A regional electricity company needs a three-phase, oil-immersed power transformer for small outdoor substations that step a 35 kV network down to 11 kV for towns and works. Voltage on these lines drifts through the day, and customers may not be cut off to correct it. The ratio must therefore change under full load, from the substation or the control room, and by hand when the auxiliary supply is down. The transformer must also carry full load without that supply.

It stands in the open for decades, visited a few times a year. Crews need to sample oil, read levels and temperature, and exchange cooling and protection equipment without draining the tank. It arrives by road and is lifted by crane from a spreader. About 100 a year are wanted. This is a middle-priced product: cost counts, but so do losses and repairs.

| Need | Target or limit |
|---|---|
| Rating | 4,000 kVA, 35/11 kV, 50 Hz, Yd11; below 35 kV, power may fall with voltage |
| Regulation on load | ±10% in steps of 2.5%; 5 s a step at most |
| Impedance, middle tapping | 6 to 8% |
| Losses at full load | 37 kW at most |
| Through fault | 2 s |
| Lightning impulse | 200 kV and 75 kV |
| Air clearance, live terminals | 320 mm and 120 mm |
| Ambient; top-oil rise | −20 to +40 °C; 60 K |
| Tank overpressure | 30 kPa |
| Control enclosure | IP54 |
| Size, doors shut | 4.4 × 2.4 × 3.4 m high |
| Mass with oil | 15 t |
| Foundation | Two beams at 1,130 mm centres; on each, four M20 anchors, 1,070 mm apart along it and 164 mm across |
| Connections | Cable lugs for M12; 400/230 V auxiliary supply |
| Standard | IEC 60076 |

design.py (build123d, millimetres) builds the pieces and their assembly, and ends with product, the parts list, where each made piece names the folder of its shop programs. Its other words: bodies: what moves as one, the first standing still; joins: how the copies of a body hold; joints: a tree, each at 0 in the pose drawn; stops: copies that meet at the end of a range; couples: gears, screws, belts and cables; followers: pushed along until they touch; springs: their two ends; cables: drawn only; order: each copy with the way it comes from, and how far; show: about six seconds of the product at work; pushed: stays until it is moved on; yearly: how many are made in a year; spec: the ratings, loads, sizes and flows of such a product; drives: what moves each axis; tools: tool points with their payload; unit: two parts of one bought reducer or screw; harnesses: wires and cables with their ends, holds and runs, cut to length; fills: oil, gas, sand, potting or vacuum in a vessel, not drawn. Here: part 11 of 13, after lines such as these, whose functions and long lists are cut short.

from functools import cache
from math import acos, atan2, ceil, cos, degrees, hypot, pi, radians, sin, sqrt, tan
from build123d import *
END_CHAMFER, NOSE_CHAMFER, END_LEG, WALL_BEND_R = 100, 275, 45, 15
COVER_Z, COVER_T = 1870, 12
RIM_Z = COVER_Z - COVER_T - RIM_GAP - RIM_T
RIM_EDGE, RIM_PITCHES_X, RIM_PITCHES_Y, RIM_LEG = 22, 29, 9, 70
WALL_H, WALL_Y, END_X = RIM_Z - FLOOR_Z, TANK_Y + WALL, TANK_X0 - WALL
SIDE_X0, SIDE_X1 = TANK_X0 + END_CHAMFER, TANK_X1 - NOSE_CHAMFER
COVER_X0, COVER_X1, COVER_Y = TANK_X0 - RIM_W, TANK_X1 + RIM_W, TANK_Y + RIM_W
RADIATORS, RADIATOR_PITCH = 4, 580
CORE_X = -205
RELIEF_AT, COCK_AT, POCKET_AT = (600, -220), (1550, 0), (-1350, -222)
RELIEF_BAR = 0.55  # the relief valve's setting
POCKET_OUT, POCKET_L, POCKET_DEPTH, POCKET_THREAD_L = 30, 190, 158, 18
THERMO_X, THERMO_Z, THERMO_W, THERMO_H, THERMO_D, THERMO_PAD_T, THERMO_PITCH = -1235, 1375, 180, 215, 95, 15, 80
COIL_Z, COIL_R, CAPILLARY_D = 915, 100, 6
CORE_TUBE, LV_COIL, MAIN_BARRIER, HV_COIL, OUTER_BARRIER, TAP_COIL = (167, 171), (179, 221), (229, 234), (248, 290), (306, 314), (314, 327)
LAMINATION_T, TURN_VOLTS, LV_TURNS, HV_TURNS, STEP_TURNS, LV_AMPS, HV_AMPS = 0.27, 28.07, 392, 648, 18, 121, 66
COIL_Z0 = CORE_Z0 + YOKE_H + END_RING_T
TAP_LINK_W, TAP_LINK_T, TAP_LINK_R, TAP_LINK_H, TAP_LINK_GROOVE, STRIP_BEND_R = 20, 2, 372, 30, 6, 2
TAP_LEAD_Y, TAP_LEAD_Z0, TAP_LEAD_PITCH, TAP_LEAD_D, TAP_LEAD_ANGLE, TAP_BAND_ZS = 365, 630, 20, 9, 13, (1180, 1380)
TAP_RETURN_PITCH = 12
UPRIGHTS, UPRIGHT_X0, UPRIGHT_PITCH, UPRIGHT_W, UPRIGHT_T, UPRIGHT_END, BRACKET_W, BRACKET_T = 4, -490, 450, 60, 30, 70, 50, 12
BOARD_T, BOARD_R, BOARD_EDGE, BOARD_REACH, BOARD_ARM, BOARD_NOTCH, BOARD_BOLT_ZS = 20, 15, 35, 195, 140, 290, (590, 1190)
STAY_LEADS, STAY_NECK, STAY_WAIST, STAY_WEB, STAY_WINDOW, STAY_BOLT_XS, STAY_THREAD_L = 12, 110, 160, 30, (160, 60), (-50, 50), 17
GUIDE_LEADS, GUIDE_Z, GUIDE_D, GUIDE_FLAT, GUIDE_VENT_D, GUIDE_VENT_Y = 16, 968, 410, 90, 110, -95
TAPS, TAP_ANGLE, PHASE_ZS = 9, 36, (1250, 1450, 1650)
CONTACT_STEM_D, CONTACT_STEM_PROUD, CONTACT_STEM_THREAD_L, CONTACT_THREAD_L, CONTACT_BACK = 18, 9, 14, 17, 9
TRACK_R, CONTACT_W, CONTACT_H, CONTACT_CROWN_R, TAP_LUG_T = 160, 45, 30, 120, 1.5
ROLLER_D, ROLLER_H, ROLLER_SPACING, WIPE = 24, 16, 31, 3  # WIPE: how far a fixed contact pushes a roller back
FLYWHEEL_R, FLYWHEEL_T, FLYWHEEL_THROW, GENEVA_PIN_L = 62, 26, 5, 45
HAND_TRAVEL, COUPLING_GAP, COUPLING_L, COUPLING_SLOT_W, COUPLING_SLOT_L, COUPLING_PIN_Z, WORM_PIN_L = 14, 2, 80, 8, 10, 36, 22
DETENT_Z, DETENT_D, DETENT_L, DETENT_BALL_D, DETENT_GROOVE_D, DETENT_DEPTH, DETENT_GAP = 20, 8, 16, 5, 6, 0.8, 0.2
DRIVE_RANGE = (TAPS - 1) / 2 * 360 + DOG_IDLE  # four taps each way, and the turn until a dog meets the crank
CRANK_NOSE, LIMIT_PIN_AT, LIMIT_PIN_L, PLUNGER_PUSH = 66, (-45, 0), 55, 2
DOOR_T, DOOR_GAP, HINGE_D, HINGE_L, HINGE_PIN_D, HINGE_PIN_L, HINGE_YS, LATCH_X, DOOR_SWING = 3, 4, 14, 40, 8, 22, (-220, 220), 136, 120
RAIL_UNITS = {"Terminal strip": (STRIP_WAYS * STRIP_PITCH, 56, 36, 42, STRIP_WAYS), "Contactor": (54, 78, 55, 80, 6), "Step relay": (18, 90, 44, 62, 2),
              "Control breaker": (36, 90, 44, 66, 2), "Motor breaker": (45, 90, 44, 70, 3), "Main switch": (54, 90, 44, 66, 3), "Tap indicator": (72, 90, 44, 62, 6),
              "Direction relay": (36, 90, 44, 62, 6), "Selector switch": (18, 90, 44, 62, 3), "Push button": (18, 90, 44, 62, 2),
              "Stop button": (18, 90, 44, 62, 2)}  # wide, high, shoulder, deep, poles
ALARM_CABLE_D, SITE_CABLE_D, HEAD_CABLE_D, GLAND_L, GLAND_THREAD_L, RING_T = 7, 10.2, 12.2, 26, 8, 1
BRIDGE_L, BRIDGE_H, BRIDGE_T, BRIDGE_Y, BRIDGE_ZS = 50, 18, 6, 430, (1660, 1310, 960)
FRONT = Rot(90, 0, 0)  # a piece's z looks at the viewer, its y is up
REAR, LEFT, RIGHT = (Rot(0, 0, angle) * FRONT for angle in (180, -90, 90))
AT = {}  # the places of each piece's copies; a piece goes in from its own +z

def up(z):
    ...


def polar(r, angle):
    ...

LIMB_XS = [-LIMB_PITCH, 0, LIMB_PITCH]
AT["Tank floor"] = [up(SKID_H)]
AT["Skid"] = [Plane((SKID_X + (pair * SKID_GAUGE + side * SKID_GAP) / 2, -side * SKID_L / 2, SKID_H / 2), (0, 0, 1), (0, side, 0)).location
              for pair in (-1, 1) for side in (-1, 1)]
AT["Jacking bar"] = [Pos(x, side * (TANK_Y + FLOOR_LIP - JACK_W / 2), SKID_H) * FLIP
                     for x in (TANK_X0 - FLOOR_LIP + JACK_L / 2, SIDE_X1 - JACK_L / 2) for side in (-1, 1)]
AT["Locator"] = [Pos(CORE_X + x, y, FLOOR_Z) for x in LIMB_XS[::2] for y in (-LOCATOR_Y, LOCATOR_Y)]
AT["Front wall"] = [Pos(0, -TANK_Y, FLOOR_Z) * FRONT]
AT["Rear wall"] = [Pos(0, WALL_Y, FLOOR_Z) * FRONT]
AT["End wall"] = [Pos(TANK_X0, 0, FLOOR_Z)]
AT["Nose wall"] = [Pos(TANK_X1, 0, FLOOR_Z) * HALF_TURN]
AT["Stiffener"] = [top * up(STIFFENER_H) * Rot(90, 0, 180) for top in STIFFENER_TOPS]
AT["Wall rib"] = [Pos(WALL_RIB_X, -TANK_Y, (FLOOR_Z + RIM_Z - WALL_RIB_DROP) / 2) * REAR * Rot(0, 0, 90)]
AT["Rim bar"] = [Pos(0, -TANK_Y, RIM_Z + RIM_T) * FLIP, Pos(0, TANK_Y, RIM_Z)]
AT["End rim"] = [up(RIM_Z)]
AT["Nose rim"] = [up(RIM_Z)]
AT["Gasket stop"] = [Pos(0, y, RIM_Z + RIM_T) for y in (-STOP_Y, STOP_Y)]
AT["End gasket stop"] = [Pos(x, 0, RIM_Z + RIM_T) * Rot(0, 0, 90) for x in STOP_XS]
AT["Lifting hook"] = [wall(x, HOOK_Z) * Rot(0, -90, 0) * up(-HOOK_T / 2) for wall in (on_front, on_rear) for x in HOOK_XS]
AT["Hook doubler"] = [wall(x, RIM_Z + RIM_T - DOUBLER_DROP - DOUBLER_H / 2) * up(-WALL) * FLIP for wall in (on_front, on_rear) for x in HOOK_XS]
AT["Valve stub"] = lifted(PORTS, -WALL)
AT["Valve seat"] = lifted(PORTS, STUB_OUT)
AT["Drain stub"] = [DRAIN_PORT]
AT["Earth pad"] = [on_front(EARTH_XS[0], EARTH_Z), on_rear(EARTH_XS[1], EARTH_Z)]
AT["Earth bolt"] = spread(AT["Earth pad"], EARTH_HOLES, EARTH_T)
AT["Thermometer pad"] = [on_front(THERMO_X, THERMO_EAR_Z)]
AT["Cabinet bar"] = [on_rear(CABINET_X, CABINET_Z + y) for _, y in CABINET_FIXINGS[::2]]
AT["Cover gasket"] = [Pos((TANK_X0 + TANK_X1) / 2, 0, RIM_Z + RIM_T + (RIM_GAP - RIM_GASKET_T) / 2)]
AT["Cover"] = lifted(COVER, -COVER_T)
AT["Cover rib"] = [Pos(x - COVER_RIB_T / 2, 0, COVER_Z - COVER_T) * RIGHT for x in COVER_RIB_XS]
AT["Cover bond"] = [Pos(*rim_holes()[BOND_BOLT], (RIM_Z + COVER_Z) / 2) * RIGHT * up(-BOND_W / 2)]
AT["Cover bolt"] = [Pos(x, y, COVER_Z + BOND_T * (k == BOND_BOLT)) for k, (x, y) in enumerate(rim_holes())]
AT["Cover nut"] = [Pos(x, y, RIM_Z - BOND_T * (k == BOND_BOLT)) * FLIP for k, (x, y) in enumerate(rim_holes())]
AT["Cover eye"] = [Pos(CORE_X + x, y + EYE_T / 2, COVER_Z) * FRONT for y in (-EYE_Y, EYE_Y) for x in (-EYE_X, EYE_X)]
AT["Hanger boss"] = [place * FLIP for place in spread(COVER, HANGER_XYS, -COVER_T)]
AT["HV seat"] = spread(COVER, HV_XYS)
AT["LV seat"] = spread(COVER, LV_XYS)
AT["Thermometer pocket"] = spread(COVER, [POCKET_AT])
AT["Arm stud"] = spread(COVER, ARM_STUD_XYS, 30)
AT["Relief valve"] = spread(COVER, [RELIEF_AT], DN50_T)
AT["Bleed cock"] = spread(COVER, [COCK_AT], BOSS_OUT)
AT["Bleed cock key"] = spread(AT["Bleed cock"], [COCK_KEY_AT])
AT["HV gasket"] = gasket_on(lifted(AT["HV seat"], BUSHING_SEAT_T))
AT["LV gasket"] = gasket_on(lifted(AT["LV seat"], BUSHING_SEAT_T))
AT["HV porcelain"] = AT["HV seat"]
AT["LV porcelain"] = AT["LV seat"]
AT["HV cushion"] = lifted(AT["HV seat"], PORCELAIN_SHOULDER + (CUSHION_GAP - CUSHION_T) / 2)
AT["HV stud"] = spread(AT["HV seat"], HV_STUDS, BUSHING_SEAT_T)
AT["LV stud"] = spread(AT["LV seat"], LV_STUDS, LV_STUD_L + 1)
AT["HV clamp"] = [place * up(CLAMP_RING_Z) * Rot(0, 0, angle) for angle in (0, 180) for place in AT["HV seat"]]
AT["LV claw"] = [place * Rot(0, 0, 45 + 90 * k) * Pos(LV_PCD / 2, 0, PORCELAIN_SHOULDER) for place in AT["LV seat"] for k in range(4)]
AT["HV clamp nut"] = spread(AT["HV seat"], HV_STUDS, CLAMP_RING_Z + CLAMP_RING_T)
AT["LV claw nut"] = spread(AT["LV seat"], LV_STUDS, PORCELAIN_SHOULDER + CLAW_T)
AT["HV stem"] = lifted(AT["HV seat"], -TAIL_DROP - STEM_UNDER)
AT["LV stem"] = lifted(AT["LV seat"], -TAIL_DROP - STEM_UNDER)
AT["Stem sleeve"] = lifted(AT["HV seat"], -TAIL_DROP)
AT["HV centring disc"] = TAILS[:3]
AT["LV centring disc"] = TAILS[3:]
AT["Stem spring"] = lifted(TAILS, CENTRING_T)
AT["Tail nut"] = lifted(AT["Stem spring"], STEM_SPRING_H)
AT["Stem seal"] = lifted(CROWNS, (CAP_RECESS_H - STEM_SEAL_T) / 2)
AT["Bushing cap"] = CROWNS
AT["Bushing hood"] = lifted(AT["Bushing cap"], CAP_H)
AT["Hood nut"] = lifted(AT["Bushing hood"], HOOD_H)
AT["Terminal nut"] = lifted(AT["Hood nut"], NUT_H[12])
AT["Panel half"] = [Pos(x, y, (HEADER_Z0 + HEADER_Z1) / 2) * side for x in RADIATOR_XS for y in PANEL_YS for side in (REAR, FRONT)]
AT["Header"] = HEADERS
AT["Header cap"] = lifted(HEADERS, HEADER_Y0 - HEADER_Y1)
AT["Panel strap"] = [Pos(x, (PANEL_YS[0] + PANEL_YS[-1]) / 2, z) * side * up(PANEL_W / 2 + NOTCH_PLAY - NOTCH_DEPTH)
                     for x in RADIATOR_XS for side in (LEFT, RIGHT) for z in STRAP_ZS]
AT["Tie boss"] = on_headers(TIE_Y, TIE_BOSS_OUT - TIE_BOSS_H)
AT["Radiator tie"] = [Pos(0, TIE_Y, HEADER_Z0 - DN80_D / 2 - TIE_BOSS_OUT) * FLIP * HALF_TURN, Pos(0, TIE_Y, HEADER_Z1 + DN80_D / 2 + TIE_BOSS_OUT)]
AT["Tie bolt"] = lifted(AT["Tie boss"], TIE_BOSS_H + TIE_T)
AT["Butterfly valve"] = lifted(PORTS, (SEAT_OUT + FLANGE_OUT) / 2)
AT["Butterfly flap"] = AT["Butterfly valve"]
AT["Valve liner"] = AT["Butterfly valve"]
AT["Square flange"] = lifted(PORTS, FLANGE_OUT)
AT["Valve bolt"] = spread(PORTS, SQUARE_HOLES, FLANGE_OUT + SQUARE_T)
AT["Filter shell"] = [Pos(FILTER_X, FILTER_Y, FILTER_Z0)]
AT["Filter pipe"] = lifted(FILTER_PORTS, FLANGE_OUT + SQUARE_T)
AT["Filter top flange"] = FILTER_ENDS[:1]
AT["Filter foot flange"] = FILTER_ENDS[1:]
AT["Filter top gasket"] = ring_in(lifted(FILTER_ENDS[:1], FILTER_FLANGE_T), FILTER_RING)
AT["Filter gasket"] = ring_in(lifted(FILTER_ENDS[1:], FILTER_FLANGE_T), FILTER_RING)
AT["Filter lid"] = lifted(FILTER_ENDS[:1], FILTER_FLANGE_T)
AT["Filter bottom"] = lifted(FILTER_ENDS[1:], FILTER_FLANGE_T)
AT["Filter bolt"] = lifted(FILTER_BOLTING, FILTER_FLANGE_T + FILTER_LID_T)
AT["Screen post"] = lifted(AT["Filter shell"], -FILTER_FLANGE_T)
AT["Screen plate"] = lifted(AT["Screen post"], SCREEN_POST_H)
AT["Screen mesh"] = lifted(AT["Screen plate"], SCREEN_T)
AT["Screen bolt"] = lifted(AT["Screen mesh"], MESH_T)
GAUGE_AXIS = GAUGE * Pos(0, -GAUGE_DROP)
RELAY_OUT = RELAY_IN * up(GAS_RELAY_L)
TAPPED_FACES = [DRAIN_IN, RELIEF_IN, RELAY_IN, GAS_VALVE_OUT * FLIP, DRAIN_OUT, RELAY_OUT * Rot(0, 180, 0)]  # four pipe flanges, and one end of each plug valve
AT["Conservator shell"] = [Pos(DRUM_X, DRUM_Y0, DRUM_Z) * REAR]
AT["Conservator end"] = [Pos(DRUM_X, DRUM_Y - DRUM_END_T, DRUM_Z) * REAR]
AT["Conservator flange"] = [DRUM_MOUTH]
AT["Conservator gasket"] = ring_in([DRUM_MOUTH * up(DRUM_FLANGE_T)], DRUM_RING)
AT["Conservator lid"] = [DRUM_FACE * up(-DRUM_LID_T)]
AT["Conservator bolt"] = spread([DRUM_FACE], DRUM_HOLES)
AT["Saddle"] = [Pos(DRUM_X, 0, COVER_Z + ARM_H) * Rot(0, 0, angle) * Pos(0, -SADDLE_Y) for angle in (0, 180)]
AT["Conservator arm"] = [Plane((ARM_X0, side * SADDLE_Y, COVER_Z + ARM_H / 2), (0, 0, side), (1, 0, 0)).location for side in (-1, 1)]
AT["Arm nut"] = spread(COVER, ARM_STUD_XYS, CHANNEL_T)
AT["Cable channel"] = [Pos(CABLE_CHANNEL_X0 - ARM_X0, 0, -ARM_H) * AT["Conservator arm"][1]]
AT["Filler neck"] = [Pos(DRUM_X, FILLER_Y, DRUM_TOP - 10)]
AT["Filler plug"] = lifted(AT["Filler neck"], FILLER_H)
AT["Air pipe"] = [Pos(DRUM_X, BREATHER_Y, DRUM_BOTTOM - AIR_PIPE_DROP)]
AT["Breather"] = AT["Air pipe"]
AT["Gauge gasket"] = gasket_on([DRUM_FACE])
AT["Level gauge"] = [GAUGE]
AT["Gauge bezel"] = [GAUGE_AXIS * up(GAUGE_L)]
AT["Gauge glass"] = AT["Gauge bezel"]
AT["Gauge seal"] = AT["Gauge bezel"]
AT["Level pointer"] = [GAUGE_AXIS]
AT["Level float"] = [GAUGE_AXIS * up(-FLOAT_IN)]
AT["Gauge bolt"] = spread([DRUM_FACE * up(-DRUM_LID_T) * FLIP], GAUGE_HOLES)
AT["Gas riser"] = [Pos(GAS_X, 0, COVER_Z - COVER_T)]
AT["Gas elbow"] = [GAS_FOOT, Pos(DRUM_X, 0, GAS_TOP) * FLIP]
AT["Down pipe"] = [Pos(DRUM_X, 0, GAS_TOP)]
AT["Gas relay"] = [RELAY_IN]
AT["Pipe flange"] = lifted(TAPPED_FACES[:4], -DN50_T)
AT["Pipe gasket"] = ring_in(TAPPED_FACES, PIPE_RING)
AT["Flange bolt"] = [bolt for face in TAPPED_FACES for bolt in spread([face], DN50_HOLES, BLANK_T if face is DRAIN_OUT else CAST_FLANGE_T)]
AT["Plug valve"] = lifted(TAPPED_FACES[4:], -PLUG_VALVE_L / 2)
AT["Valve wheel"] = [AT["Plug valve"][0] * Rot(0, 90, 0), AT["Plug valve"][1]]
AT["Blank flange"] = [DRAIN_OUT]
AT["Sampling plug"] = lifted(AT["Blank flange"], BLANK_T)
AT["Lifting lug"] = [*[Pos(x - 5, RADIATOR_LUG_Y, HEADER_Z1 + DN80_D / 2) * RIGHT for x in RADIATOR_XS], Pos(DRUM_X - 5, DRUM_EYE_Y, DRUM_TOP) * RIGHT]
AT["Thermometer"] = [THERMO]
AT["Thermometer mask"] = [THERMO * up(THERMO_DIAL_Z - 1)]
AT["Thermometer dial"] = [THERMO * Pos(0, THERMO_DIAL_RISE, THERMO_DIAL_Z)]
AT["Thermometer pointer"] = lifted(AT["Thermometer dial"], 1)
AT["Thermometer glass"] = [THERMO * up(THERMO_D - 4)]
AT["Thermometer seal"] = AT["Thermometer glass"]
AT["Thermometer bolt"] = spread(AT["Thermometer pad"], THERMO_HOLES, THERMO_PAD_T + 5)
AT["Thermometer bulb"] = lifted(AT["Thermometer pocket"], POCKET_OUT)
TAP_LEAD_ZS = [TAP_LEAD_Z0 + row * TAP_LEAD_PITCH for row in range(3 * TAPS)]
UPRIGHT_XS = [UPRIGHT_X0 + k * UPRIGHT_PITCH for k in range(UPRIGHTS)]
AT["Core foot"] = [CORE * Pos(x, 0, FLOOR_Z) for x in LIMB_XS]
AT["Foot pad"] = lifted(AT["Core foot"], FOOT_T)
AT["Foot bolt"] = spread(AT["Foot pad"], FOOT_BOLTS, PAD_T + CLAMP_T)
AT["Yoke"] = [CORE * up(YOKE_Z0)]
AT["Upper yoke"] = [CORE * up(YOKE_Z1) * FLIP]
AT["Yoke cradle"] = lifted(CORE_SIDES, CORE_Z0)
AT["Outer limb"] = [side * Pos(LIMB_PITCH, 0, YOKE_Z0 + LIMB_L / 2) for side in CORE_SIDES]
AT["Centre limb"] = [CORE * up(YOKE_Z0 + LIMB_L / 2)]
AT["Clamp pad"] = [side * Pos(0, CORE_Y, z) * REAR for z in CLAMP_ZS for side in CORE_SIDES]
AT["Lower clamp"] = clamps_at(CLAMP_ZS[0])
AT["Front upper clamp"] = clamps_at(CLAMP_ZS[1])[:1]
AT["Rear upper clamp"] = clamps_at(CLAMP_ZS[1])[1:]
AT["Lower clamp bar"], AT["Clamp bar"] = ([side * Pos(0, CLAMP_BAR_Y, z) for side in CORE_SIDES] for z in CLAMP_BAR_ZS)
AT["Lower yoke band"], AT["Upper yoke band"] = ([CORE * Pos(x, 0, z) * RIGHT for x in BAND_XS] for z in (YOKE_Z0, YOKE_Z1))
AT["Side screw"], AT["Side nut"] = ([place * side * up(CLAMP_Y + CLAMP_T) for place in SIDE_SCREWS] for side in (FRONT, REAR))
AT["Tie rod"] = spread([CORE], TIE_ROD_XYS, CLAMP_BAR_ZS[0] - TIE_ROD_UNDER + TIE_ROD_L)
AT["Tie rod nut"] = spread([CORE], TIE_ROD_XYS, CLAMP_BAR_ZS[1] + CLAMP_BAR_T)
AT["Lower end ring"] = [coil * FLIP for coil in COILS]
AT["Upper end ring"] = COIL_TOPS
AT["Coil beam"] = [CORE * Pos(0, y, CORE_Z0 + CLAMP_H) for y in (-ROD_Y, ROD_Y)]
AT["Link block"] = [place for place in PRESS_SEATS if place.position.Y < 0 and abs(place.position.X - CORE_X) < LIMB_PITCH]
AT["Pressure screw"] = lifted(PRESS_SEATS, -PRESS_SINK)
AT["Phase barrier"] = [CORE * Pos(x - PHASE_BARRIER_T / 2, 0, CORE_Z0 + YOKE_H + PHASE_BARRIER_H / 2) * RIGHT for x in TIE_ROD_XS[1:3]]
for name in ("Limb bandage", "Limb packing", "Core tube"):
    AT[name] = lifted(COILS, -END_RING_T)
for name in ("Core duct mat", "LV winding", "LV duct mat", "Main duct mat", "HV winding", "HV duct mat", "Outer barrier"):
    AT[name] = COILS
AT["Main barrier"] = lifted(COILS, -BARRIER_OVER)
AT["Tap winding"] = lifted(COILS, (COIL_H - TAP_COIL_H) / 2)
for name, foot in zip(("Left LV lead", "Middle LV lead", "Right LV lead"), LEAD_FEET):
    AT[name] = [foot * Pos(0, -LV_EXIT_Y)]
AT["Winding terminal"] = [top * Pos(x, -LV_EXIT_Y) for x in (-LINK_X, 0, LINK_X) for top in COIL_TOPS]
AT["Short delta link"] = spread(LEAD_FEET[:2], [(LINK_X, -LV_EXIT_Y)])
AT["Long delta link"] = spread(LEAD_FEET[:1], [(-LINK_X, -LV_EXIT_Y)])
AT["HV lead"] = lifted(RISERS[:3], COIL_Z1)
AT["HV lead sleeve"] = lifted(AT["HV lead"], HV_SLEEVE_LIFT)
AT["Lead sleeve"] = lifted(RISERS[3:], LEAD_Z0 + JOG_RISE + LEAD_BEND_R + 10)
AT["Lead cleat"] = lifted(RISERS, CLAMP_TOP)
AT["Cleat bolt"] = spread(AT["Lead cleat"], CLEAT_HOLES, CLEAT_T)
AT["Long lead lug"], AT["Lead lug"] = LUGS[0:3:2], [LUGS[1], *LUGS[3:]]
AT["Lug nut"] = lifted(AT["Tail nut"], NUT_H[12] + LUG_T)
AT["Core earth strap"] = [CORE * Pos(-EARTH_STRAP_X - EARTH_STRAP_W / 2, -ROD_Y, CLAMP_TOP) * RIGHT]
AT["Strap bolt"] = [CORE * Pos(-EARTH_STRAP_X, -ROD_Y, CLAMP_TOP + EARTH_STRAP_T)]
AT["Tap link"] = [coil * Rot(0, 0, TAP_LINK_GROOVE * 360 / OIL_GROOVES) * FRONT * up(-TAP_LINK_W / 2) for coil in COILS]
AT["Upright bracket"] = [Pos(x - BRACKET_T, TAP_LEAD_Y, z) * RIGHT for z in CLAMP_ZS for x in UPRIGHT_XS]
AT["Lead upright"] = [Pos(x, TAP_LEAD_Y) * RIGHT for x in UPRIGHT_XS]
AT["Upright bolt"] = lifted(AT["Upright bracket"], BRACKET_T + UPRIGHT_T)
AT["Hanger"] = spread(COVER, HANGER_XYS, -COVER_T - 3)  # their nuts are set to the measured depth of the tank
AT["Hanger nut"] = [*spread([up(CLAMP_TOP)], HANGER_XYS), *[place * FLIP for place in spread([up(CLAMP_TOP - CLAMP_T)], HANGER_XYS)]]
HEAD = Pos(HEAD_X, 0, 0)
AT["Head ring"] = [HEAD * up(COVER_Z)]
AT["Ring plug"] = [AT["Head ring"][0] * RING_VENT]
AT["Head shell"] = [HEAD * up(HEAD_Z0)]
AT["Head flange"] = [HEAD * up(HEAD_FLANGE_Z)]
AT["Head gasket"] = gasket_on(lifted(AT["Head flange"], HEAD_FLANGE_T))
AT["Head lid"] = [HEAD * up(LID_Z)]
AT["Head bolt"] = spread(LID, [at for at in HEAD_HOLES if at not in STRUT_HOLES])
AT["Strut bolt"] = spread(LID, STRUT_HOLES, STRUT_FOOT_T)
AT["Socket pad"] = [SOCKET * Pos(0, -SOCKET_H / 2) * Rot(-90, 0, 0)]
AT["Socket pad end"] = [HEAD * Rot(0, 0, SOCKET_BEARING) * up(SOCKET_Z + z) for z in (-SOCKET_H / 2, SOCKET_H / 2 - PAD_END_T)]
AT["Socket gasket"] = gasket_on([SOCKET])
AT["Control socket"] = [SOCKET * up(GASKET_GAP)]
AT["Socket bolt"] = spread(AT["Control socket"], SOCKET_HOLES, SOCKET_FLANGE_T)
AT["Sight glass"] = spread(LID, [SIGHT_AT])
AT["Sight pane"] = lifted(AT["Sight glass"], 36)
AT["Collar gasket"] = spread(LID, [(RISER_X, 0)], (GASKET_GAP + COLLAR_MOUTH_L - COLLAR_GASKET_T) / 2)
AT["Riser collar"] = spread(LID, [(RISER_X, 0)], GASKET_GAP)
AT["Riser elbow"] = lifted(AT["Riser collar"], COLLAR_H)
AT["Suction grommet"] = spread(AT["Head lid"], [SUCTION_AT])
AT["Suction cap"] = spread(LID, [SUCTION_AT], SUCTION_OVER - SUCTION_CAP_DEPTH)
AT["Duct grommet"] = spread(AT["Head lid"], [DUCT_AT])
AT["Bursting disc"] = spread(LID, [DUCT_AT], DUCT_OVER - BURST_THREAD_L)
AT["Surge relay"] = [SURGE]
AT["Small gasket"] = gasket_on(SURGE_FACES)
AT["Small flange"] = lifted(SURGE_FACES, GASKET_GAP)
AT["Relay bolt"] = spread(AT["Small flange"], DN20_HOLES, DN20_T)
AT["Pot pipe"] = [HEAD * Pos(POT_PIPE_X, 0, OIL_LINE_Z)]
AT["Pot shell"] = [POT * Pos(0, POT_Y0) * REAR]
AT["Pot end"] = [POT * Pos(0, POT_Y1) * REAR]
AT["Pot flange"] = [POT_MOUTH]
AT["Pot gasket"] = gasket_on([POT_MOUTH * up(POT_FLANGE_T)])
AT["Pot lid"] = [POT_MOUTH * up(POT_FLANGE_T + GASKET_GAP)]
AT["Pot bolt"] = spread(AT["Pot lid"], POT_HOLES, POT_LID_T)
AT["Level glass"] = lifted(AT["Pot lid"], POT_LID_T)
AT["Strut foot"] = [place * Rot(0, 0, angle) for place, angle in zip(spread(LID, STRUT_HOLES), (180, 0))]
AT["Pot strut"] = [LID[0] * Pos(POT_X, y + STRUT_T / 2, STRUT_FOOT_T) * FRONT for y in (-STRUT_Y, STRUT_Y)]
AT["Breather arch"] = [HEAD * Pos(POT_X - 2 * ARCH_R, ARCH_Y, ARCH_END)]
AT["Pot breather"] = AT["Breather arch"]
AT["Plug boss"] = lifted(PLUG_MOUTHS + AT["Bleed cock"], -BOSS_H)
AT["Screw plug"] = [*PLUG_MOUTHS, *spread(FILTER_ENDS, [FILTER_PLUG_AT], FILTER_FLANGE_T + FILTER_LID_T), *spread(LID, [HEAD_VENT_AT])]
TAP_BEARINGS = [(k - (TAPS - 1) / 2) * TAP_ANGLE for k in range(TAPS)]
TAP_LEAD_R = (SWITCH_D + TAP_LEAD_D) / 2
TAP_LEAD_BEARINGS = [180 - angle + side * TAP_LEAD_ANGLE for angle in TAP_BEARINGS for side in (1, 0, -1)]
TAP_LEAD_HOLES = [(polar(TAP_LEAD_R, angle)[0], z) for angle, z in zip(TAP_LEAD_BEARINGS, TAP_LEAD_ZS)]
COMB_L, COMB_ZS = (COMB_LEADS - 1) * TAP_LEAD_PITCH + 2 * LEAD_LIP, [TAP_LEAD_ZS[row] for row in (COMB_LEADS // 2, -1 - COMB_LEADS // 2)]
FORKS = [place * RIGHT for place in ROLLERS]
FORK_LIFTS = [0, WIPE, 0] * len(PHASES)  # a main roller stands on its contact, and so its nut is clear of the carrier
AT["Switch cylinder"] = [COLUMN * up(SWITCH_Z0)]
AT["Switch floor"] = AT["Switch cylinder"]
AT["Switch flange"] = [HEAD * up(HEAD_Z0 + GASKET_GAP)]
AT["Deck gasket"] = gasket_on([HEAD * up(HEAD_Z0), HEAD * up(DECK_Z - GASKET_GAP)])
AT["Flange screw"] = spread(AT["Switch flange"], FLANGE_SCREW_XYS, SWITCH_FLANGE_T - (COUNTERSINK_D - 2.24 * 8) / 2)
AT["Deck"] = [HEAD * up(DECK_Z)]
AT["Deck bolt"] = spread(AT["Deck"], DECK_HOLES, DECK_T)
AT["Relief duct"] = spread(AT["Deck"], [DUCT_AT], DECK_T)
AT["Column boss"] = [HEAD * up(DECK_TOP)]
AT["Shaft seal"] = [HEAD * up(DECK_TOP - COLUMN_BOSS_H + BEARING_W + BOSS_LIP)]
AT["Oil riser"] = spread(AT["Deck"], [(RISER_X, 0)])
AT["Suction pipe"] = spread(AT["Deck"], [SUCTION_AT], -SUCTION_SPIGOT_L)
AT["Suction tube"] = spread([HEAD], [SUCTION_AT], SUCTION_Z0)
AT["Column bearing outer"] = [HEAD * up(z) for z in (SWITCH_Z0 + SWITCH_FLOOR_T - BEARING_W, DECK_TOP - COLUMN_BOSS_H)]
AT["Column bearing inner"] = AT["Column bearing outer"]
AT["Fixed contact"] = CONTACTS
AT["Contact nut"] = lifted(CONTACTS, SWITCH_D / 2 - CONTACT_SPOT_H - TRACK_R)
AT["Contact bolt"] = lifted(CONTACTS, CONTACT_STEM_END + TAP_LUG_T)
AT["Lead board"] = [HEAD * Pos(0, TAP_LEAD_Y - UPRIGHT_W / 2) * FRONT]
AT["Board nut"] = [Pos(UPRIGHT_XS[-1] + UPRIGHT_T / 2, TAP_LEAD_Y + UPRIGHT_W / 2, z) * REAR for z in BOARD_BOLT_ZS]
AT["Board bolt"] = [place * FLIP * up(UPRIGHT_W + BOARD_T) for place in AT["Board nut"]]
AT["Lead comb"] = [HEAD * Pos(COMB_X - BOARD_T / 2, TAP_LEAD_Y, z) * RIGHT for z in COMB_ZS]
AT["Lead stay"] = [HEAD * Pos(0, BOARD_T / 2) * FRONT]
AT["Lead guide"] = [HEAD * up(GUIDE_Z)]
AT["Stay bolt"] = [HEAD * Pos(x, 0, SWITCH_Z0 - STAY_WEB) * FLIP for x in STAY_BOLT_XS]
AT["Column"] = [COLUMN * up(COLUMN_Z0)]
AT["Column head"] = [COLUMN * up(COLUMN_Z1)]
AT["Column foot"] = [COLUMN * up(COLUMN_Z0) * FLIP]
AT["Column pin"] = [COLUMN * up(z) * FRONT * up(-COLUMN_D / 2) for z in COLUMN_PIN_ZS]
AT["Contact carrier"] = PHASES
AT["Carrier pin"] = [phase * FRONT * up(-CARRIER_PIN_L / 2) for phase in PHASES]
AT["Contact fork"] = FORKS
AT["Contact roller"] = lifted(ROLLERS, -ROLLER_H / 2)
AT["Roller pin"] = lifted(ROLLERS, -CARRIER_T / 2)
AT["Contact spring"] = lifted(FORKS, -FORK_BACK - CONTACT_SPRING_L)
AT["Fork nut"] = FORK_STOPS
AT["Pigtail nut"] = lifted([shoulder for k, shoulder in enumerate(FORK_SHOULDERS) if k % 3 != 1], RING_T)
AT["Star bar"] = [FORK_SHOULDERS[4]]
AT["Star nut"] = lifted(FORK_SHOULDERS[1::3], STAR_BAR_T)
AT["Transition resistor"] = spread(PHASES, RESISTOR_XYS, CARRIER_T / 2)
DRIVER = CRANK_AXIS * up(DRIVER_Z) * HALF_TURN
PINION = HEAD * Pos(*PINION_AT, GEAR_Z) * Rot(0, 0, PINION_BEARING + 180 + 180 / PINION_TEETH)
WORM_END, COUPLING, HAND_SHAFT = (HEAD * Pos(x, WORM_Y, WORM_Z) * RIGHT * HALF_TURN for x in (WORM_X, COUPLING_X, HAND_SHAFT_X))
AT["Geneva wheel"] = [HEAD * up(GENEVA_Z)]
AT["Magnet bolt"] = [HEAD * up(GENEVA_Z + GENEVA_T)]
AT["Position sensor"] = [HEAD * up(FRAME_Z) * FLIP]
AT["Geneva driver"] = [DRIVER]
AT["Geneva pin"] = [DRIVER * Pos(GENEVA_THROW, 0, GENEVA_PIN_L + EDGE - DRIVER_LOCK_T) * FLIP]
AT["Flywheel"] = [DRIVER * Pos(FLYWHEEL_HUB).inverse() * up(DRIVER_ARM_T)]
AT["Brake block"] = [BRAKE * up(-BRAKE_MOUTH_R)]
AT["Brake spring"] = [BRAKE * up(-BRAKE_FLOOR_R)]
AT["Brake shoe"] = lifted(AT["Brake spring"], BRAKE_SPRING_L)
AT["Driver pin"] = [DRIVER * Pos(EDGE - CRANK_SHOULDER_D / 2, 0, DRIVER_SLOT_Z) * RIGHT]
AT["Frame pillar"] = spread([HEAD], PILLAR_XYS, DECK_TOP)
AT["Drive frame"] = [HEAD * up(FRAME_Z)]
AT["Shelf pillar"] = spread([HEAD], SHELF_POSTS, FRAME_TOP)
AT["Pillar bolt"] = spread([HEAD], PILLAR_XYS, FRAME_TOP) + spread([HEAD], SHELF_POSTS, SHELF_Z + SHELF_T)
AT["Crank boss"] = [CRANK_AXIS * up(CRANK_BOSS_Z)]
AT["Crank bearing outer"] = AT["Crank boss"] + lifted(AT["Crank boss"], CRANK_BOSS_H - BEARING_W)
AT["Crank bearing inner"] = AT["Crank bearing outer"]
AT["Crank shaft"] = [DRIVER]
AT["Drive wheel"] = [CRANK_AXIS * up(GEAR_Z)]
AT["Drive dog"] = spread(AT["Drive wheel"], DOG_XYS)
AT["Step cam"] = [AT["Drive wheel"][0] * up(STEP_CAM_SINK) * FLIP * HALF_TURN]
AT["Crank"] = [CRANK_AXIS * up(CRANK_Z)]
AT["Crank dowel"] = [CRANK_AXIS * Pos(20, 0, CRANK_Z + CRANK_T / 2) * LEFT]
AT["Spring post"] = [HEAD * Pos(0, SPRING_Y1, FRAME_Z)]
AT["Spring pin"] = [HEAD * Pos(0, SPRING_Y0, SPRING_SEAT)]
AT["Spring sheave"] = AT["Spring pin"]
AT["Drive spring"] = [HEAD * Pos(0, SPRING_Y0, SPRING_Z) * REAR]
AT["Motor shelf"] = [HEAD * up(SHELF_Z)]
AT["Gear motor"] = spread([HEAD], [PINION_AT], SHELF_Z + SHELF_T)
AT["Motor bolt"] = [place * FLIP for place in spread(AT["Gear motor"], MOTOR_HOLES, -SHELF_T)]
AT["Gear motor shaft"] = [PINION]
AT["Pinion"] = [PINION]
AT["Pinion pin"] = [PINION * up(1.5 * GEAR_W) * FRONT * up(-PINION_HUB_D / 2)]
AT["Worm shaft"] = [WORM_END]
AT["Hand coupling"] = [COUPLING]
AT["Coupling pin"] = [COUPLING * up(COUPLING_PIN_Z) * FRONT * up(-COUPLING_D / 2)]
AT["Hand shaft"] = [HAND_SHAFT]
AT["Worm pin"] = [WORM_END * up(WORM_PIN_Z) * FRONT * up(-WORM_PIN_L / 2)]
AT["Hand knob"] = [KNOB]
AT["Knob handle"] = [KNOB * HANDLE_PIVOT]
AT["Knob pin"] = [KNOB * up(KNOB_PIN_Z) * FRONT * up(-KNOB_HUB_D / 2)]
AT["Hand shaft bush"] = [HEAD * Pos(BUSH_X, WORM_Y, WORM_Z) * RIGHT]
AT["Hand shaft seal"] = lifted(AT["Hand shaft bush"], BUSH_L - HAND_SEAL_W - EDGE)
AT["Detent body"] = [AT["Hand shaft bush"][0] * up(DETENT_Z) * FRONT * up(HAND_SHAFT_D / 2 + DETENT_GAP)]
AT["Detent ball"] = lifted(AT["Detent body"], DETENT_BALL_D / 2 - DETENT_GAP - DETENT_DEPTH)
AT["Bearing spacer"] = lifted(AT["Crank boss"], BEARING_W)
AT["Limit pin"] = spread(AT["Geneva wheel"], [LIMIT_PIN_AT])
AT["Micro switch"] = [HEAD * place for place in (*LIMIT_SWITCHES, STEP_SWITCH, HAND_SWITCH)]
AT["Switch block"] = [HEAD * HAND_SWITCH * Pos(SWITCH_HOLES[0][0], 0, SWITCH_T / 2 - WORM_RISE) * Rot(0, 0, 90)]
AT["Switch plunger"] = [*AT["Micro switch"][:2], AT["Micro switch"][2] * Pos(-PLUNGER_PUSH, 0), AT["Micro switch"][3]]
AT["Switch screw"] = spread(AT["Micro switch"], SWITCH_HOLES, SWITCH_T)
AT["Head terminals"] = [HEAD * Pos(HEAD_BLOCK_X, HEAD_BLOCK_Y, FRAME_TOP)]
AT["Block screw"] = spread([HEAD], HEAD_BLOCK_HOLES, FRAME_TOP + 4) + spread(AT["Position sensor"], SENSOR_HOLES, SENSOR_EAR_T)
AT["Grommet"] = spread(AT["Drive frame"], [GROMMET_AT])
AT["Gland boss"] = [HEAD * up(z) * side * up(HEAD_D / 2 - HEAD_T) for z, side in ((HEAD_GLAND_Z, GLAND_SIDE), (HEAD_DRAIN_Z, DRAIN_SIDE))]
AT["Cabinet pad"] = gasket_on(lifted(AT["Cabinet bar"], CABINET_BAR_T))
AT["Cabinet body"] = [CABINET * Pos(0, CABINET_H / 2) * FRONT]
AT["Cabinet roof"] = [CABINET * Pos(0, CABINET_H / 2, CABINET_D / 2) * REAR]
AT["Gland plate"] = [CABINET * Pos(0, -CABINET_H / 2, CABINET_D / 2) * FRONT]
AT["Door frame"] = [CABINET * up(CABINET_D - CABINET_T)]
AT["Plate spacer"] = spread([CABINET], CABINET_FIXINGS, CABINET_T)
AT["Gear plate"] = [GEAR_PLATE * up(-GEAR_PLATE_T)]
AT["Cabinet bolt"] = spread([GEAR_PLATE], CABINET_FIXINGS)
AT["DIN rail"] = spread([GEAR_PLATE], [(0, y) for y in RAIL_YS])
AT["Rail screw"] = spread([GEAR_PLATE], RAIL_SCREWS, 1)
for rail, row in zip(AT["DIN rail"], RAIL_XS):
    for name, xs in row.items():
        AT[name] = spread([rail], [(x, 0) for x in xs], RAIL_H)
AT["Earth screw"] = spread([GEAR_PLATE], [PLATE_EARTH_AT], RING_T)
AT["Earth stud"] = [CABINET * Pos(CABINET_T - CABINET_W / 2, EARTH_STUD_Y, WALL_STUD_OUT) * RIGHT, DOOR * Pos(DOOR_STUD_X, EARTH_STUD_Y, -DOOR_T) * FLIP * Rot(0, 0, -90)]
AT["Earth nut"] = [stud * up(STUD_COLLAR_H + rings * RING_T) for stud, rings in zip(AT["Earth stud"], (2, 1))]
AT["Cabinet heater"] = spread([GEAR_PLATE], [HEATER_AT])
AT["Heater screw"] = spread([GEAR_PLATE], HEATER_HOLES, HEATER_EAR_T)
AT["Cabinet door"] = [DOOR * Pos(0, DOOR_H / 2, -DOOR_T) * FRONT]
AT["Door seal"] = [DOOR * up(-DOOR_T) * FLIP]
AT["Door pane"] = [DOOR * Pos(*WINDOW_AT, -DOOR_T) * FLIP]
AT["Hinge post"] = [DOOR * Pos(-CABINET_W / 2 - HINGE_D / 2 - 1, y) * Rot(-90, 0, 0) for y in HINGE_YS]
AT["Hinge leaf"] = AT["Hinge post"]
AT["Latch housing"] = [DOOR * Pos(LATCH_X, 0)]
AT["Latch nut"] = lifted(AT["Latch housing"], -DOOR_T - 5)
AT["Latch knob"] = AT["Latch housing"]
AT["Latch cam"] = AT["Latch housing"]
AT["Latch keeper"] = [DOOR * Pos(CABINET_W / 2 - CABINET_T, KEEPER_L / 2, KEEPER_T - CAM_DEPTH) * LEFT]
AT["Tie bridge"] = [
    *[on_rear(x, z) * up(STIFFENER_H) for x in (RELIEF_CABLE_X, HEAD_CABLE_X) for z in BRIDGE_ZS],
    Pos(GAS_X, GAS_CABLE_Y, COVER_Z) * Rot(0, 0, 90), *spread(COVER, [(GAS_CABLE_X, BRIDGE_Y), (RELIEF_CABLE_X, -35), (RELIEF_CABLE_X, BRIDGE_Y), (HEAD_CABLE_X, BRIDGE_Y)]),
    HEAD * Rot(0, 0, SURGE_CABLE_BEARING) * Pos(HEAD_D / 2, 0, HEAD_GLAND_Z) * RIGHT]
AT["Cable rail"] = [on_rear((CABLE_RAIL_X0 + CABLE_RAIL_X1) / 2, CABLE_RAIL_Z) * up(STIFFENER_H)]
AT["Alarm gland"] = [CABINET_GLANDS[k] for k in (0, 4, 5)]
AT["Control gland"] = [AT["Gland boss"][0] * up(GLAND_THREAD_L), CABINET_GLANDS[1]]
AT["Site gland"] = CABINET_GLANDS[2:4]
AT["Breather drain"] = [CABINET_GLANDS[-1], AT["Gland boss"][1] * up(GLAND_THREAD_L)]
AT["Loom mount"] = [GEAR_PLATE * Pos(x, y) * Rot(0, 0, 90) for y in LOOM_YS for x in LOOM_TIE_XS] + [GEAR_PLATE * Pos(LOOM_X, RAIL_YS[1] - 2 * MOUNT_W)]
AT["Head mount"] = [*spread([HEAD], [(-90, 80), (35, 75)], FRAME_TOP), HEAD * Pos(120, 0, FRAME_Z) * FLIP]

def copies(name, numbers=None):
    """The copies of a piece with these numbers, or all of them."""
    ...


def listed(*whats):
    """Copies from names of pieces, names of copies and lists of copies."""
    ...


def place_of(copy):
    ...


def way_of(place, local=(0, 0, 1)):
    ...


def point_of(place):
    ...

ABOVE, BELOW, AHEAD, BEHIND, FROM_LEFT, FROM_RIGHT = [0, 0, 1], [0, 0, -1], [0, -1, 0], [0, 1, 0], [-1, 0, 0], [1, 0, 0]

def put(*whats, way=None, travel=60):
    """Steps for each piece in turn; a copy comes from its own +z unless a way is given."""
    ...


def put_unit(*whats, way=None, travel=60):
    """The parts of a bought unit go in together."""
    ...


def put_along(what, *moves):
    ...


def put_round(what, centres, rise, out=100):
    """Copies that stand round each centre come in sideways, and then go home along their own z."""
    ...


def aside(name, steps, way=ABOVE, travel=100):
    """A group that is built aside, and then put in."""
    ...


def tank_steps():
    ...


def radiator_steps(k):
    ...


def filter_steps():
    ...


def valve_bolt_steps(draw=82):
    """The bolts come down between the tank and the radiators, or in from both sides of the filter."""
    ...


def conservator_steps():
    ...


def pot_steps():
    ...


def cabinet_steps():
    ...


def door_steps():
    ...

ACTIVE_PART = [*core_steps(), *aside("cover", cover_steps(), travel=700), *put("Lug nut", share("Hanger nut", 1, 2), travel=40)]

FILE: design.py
ORDER = [
    *tank_steps(), *put("Cover gasket"), *aside("active part", ACTIVE_PART, travel=1800), *put("Cover bond", way=BEHIND),
    *put(copies("Cover nut")[:RIM_PITCHES_X + 1], way=AHEAD), *put(copies("Cover nut")[RIM_PITCHES_X + 1:2 * RIM_PITCHES_X + 2], way=BEHIND),
    *put(copies("Cover nut")[2 * RIM_PITCHES_X + 2:], travel=22), *put("Cover bolt"),
    *put_unit("Butterfly valve", "Butterfly flap", "Valve liner"),
    *[step for k in range(RADIATORS) for step in aside(f"radiator {k + 1}", radiator_steps(k), AHEAD)],
    *aside("filter", filter_steps(), FROM_LEFT), *valve_bolt_steps(), *put("Radiator tie", "Tie bolt"),
    *put(copies("Pipe gasket", (1, 2, 3))), *put_unit("Plug valve-1", "Valve wheel-1", way=FROM_LEFT), *put("Relief valve", "Gas relay"),
    *put_round(copies("Flange bolt")[:12], TAPPED_FACES[:3], 32, 60),
    *put("Pipe gasket-5", "Blank flange", "Sampling plug", travel=40),
    *aside("relay valve", [*put_unit("Plug valve-2", "Valve wheel-2"), *put("Pipe gasket-6")], way_of(RELAY_OUT)),
    *put_round(copies("Flange bolt")[16:], TAPPED_FACES[4:], 32, 60),
    *put("Thermometer bulb", travel=160), *put_unit("Bleed cock", "Bleed cock key"),
    *aside("conservator", conservator_steps(), travel=400), *put("Arm nut", travel=30), *put_round(copies("Flange bolt")[12:16], TAPPED_FACES[3:4], 32, 60),
    *put("Cabinet pad"), *aside("cabinet", cabinet_steps(), BEHIND),
    *put("Plate spacer", travel=220), *put_along("Gear plate", (0, 150, 0), (8, 0, 0), (0, 70, 0)),  # past the latch keeper
    *put("Cabinet bolt", "DIN rail", "Rail screw", *RAIL_UNITS, "Cabinet heater", "Heater screw", copies("Loom mount")[:-1], travel=220),
    *put_along(copies("Loom mount")[-1], (0, 110, 0), (40, 0, 0), (0, 110, 0)), *put("Earth screw", travel=220),
    *put("Socket gasket", "Control socket", "Socket bolt", "Control gland-1", "Breather drain-2", "Ring plug"),
    *put("Head gasket", "Head lid", "Head bolt", "Suction grommet", "Suction cap", "Duct grommet", "Bursting disc", "Screw plug-13", "Collar gasket"),
    *aside("oil outlet", [*put("Riser collar", "Riser elbow"), *put("Small flange-1", way=FROM_RIGHT)]), *put_unit("Sight glass", "Sight pane"),
    *put("Small gasket-1", "Surge relay", "Small gasket-2", way=FROM_RIGHT), *aside("small conservator", pot_steps(), FROM_RIGHT),
    *put("Relay bolt", travel=28), *put("Strut bolt", travel=70),
    *put_unit("Thermometer", "Thermometer mask", "Thermometer dial", "Thermometer pointer", "Thermometer glass", "Thermometer seal"),
    *put("Thermometer bolt", "Earth bolt"),
    {"group": "door", "steps": door_steps()}, *put_along(["@door"], (0, 0, 50), (0, 100, 0)),
]

# ---------------------------------------------------------------- what moves


def hinge(name, place, local=(0, 0, 1), on="frame", **more):
    return {"name": name, "type": "hinge", "on": on, "moves": name, "at": point_of(place), "axis": way_of(place, local), **more}


def slide(name, place, local=(0, 0, 1), **more):
    return {**hinge(name, place, local, **more), "type": "slide"}


def fork_parts(numbers):
    return listed(*[copies(name, numbers) for name in ("Contact roller", "Contact fork", "Roller pin", "Fork nut")])


FLAPS = [*[f"radiator {k + 1} {level} valve" for k in range(RADIATORS) for level in ("lower", "upper")], "filter lower valve", "filter upper valve"]
PLUNGERS = {"raise limit": ("Limit pin-1", 0), "lower limit": ("Limit pin-1", 0), "step switch": ("Step cam-1", PLUNGER_PUSH),
            "hand interlock": ("Hand coupling-1", 0)}  # its cam, and how far it is in as drawn
SIDE_FORKS = {f"transition contact {n}": [k] for n, k in enumerate((1, 3, 4, 6, 7, 9), 1)}
SPRUNG_FORKS = {"main contacts": [2, 5, 8], **SIDE_FORKS}  # the star bar ties the main forks together; each gives a little on its own
BODIES = {
    "frame": ["Tank floor-1"],
    "tap drive": listed("Drive wheel", "Drive dog", "Step cam"),
    "pinion": listed("Gear motor shaft", "Pinion", "Pinion pin"),
    "worm": listed("Worm shaft", "Worm pin"),
    "hand knob": listed("Hand shaft", "Hand coupling", "Coupling pin", "Hand knob", "Knob pin"),
    "knob handle": listed("Knob handle"),
    "hand detent": listed("Detent ball"),
    "crank": listed("Crank shaft", "Crank", "Crank dowel", "Spring pin", "Spring sheave", "Driver pin", "Crank bearing inner", "Bearing spacer"),
    "geneva driver": listed("Geneva driver", "Geneva pin", "Flywheel"),
    "brake shoe": listed("Brake shoe"),
    "tap column": listed("Column", "Column head", "Column foot", "Column pin", "Column bearing inner", "Geneva wheel", "Magnet bolt",
                         "Contact carrier", "Carrier pin", "Contact spring", "Transition resistor", "Limit pin"),
    "main contacts": listed(fork_parts(SPRUNG_FORKS["main contacts"]), "Star bar", "Star nut"),
    **{name: [*fork_parts(numbers), nut] for (name, numbers), nut in zip(SIDE_FORKS.items(), copies("Pigtail nut"))},
    **{name: [copy] for name, copy in zip(PLUNGERS, copies("Switch plunger"))},
    **{name: [copy] for name, copy in zip(FLAPS, copies("Butterfly flap"))},
    "drain valve": ["Valve wheel-1"],
    "conservator valve": ["Valve wheel-2"],
    "bleed cock": listed("Bleed cock key"),
    "oil level": listed("Level pointer", "Level float"),
    "oil temperature": listed("Thermometer pointer"),
    "door": listed("Cabinet door", "Door seal", "Door pane", "Hinge leaf", "Latch housing", "Latch nut", "Earth stud-2", "Earth nut-2"),
    "latch": listed("Latch knob", "Latch cam"),
}

TAP_RANGE = [TAP_BEARINGS[0], TAP_BEARINGS[-1]]
JOINTS = [
    hinge("tap drive", AT["Drive wheel"][0], range=[-DRIVE_RANGE, DRIVE_RANGE]),
    hinge("pinion", PINION),
    hinge("worm", WORM_END),
    {**hinge("hand knob", AT["Hand shaft bush"][0], (0, 0, -1), range={"slide": [0, HAND_TRAVEL]}, holds_by=["Detent ball-1", "Hand shaft-1"]), "type": "turn-slide"},
    hinge("knob handle", AT["Knob handle"][0], (0, 1, 0), on="hand knob", range=[0, 90], holds_by=["Hand knob-1", "Knob handle-1"]),
    slide("hand detent", AT["Detent ball"][0], range=[0, DETENT_DEPTH + DETENT_GAP]),
    hinge("crank", AT["Crank boss"][0]),
    hinge("geneva driver", DRIVER),
    slide("brake shoe", AT["Brake shoe"][0], range=[-FLYWHEEL_THROW, FLYWHEEL_THROW]),
    hinge("tap column", AT["Column boss"][0], range=TAP_RANGE),
    *[slide(name, FORKS[k - 1], on="tap column", range=[FORK_LIFTS[k - 1] - 1.5 * WIPE, FORK_LIFTS[k - 1]]) for name, (k, *_) in SPRUNG_FORKS.items()],
    *[slide(name, place, (-1, 0, 0), range=[-pressed, PLUNGER_PUSH + 1 - pressed]) for (name, (_, pressed)), place in zip(PLUNGERS.items(), AT["Switch plunger"])],
    *[hinge(name, place, (0, 1, 0), range=[0, 90], holds_by=[f"Butterfly valve-{k}", f"Butterfly flap-{k}"])
      for k, (name, place) in enumerate(zip(FLAPS, AT["Butterfly flap"]), 1)],
    *[hinge(name, place, (0, 1, 0), range=[0, 90], holds_by=[f"Plug valve-{k}", f"Valve wheel-{k}"])
      for k, (name, place) in enumerate(zip(("drain valve", "conservator valve"), AT["Valve wheel"]), 1)],
    hinge("bleed cock", AT["Bleed cock key"][0], range=[0, 90], holds_by=["Bleed cock-1", "Bleed cock key-1"]),
    hinge("oil level", GAUGE_AXIS, range=[-60, 60], holds_by="load"),
    hinge("oil temperature", AT["Thermometer pointer"][0], (0, 0, -1), range=[-60, 180], holds_by="load"),
    hinge("door", AT["Hinge post"][0], (0, 0, -1), range=[0, DOOR_SWING], holds_by="hand", lifts_off=True, after={"latch": 90}),
    hinge("latch", AT["Latch cam"][0], on="door", range=[0, 90], holds_by=["Latch housing-1", "Latch knob-1"]),
]


def capillary():
    """From the thermometer through three spare turns, round the corner and up the end wall to the bulb in the cover."""
    x, y, (pocket_x, pocket_y) = THERMO_X - 15, -WALL_Y - THERMO_PAD_T - THERMO_D / 2, POCKET_AT
    way = [([x, y, THERMO_Z - THERMO_H / 2 - 18], BELOW), ([x - 15, y + 10, COIL_Z + COIL_R + 40], [-0.2, 0, -1])]
    for k in range(12):
        (u, v), (du, dv) = polar(COIL_R, 170 + 88 * k), polar(1, 260 + 88 * k)
        way.append(([x + u, y + 15 + 3 * k, COIL_Z + v], [du, 0, dv]))
    way += [([SIDE_X0 - 10, -WALL_Y - 16, 1065], [-0.7, 0.2, 0.7]), ([END_X - 12, END_CHAMFER - WALL_Y - 8, 1170], [-0.3, 0.6, 0.75]),
            ([END_X - 8, pocket_y - 70, 1400], ABOVE), ([END_X - 8, pocket_y - 60, 1740], ABOVE),
            ([COVER_X0 - 12, pocket_y, RIM_Z + 15], ABOVE), ([(COVER_X0 + pocket_x) / 2, pocket_y, COVER_Z + 140], FROM_RIGHT),
            ([pocket_x, pocket_y, COVER_Z + POCKET_OUT + 30], BELOW)]
    return [["frame", at, along] for at, along in way]


def oil_flow(inlet, outlet, valve, clear, open_at=0):
    return {"of": "mineral oil", "bar": RELIEF_BAR, "in": point_of(inlet), "out": point_of(outlet), "open": {valve: open_at}, "shut": {valve: 90 - open_at}, "bore": clear}


# ---------------------------------------------------------------- wiring but for the thermometer's lead

PHASE_NAMES = "CBA"  # along x; A is at the left, seen from the HV side
END_LENGTHS = {"ring M8": 11, "ring M6": 11, "ring M5": 11, "ferrule": 5, "spring": 2, "screw": 2, "solder": 1, "weld": 1}
BRAZED = "weld"  # the ends of the tap leads are torch brazed
SUPPLY_AMPS, MOTOR_AMPS, COIL_AMPS = 1, 0.45, 0.1
SUPPLY_CORES = {"L1": "brown", "L2": "black", "L3": "grey", "N": "blue", "PE": "green-yellow"}
DRESSED, SLEEVED, SLACK, TAUT_RUN = {"dressed": True}, {"cover": "sleeve"}, 2, 30
TAP_WIRE, PAPERED = "25 mm2 PTFE brown", {**DRESSED, "cover": "brown sleeve"}  # oil-proof cable in a crepe paper tube; the taps lie at the star point, within 4 kV
ALARM_CONTACTS = {"Surge relay": ("COMMON", "READY", "TRIP"), "Gas relay": ("COMMON", "ALARM", "TRIP"), "Relief valve": ("COMMON", "READY", "TRIP")}
ALARM_NETS = {name: [f"{name.split()[0].upper()} {contact}" for contact in contacts] for name, contacts in ALARM_CONTACTS.items()}
HEAD_NETS = ["U", "V", "W", "PE", "PE", "UP", "DOWN", "REMOTE", "OUT+", "OUT-", "HOLD", "CTL", "CTL", "READY",
             "RAISE", "RAISE OK", "LOWER", "LOWER OK", "TAP+", "TAP-"]  # like neighbours have a jumper
HEAD_CORES = [(way, net) for way, net in enumerate(HEAD_NETS, 1) if net != HEAD_NETS[way - 2]]


def wire_end(name, copy, by, place, pitch=None, **more):
    """Wires leave along the z of the place, and stand side by side along its x."""
    row = {"pitch": round(pitch, 2), "row": way_of(place, (1, 0, 0))} if pitch else {}
    return name, {**({"on": copy} if copy else {}), "by": by, "at": point_of(place), "out": way_of(place), **row, **more}


def hold(name, place, **how):
    """The bundle passes along the z of the place."""
    return name, {**how, "at": point_of(place), "along": way_of(place)}


def tie(copy, height, x=0):
    return hold(copy.lower(), place_of(copy) * Pos(x, 0, height) * REAR, tie=copy)


def bridges(numbers, side=1, d=ALARM_CABLE_D):
    """Ties on these bridges, with the cable at the right or the left of their bars."""
    return [tie(copy, BRIDGE_H, (side if way_of(place_of(copy), FROM_RIGHT)[0] > 0 else -side) * (BRIDGE_T + d) / 2) for copy in copies("Tie bridge", numbers)]


def gland(copy):
    return hold(copy.lower(), place_of(copy) * up(0.75 * GLAND_L), by=copy)


def through_board(copy, x, y):
    return hold(copy.lower(), place_of(copy) * Pos(x, y, BOARD_T / 2), by=copy)


def via(frame, *points):
    return [point_of(frame * Pos(*at)) for at in points]


def free_length(start, points, finish, radius):
    """The length from one end or hold to the next, along the points with their corners rounded."""
    first, last = (Vector(stop["at"]) + Vector(stop.get("out", (0, 0, 0))) * END_LENGTHS.get(stop.get("by"), 0) for stop in (start, finish))
    line = [first, *map(Vector, points), last]
    legs = [b - a for a, b in zip(line, line[1:])]
    turns = [radians(a.get_angle(b)) for a, b in zip(legs, legs[1:])]
    return ceil(round(sum(leg.length for leg in legs) - radius * sum(2 * tan(turn / 2) - turn for turn in turns), 3))


def harness(name, after, ways, radius, styles=None, **conductors):
    """Each way is a run: ends and holds, with the points between them. The runs have one style, or each its own."""
    stops, runs = {}, []
    for way, style in zip(ways, styles if isinstance(styles, list) else [styles] * len(ways)):
        stops.update(item for item in way if isinstance(item, tuple))
        marks = [k for k, item in enumerate(way) if isinstance(item, tuple)]
        run = [way[0][0]]
        for a, b in zip(marks, marks[1:]):
            length = free_length(way[a][1], way[a + 1:b], way[b][1], radius)
            run += [length + (SLACK if "dressed" not in (style or {}) and length > TAUT_RUN else 0), *way[a + 1:b], way[b][0]]
        runs.append({"via": run, **(style or {})})
    ends = {key: stop for key, stop in stops.items() if "out" in stop or stop.get("by") == "strip"}
    return {"name": name, "after": after, "ends": ends, "holds": {key: stop for key, stop in stops.items() if key not in ends}, "runs": runs, **conductors}


def wire(net, a, b):
    """Power wires are black, neutrals blue and control wires red."""
    if net in ("L1", "L2", "L3", "S1", "S2", "S3", "T1", "T2", "T3", "U", "V", "W"):
        return [net, a, b, "1.5 mm2 black 600 V", MOTOR_AMPS]
    return [net, a, b, "1.5 mm2 green-yellow"] if net == "PE" else [net, a, b, "1.5 mm2 blue" if net[0] == "N" else "0.75 mm2 red", COIL_AMPS]

def tap_lead(phase, tap):
    """Brazed to its tap, through the uprights and boards, and up the switch's wall; the leads of the upper contacts pass the lower ones at each side."""
    row, level, start = 3 * tap + phase, (2, 0, 1)[phase], tap * TAP_RETURN_PITCH
    x, y = CORE_X + LIMB_XS[phase] + start, sqrt(TAP_COIL[1] ** 2 - start ** 2)
    bolt = f"Contact bolt-{(level + 1) * TAPS - tap}"
    z, r, top = TAP_LEAD_ZS[row], TAP_LEAD_R, place_of(bolt).position.Z
    riser, contact = (HEAD * Rot(0, 0, TAP_LEAD_BEARINGS[k]) for k in (row, 3 * tap + 1))
    foot = via(riser, (r, 0, z))[0]
    boards = listed("Lead board", "Lead stay") if row < STAY_LEADS else listed("Lead board")
    way = [wire_end("tap", f"Tap winding-{phase + 1}", BRAZED, Pos(x, y, z) * REAR), [x, TAP_LEAD_Y, z],
           *[hold(f"upright {k}", Pos(at + UPRIGHT_T / 2, TAP_LEAD_Y, z) * RIGHT, by=f"Lead upright-{k}") for k, at in enumerate(UPRIGHT_XS, 1) if at > x],
           *[through_board(f"Lead comb-{k}", 0, z - at) for k, at in enumerate(COMB_ZS, 1) if abs(z - at) < COMB_L / 2],
           [foot[0], TAP_LEAD_Y, z], *[through_board(copy, *TAP_LEAD_HOLES[row]) for copy in boards], foot,
           *([through_board("Lead guide-1", *polar(r, TAP_LEAD_BEARINGS[row]))] if row < GUIDE_LEADS else []),
           *[hold(f"band {k}", riser * Pos(r, 0, at), by="tape", on="Switch cylinder-1") for k, at in enumerate(TAP_BAND_ZS[:max(level, 1)], 1)],
           *(via(riser, (r + 2, 0, top - 130)) + via(contact, (r + CONTACT_STEM_PROUD + 1.5, 0, top - 50)) if level else []),
           wire_end("contact", bolt, "ring M8", place_of(bolt) * up(-TAP_LUG_T) * FRONT)]
    net = f"{PHASE_NAMES[phase]}{tap + 1}"
    return harness(f"Tap lead {net}", "@cover", [way], 25, PAPERED, wires=[[net, "tap.1", "contact.1", TAP_WIRE, HV_AMPS]])


def tap_tail(phase):
    """The start of the tap winding, which is brazed to the link clear of the insulation."""
    link, r, rise = f"Tap link-{phase + 1}", TAP_LINK_R + TAP_LINK_T / 2, TAP_LEAD_Z0 - COIL_Z0
    place = place_of(link)
    way = [wire_end("start", f"Tap winding-{phase + 1}", BRAZED, place * Pos(TAP_COIL[1], rise) * RIGHT), *via(place, (r, rise)),
           wire_end("link", link, BRAZED, place * Pos(r, TAP_LINK_H) * REAR)]
    net = f"{PHASE_NAMES[phase]}1"
    return harness(f"Tap tail {net}", "Upper end ring-1", [way], 25, PAPERED, wires=[[net, "start.1", "link.1", TAP_WIRE, HV_AMPS]])
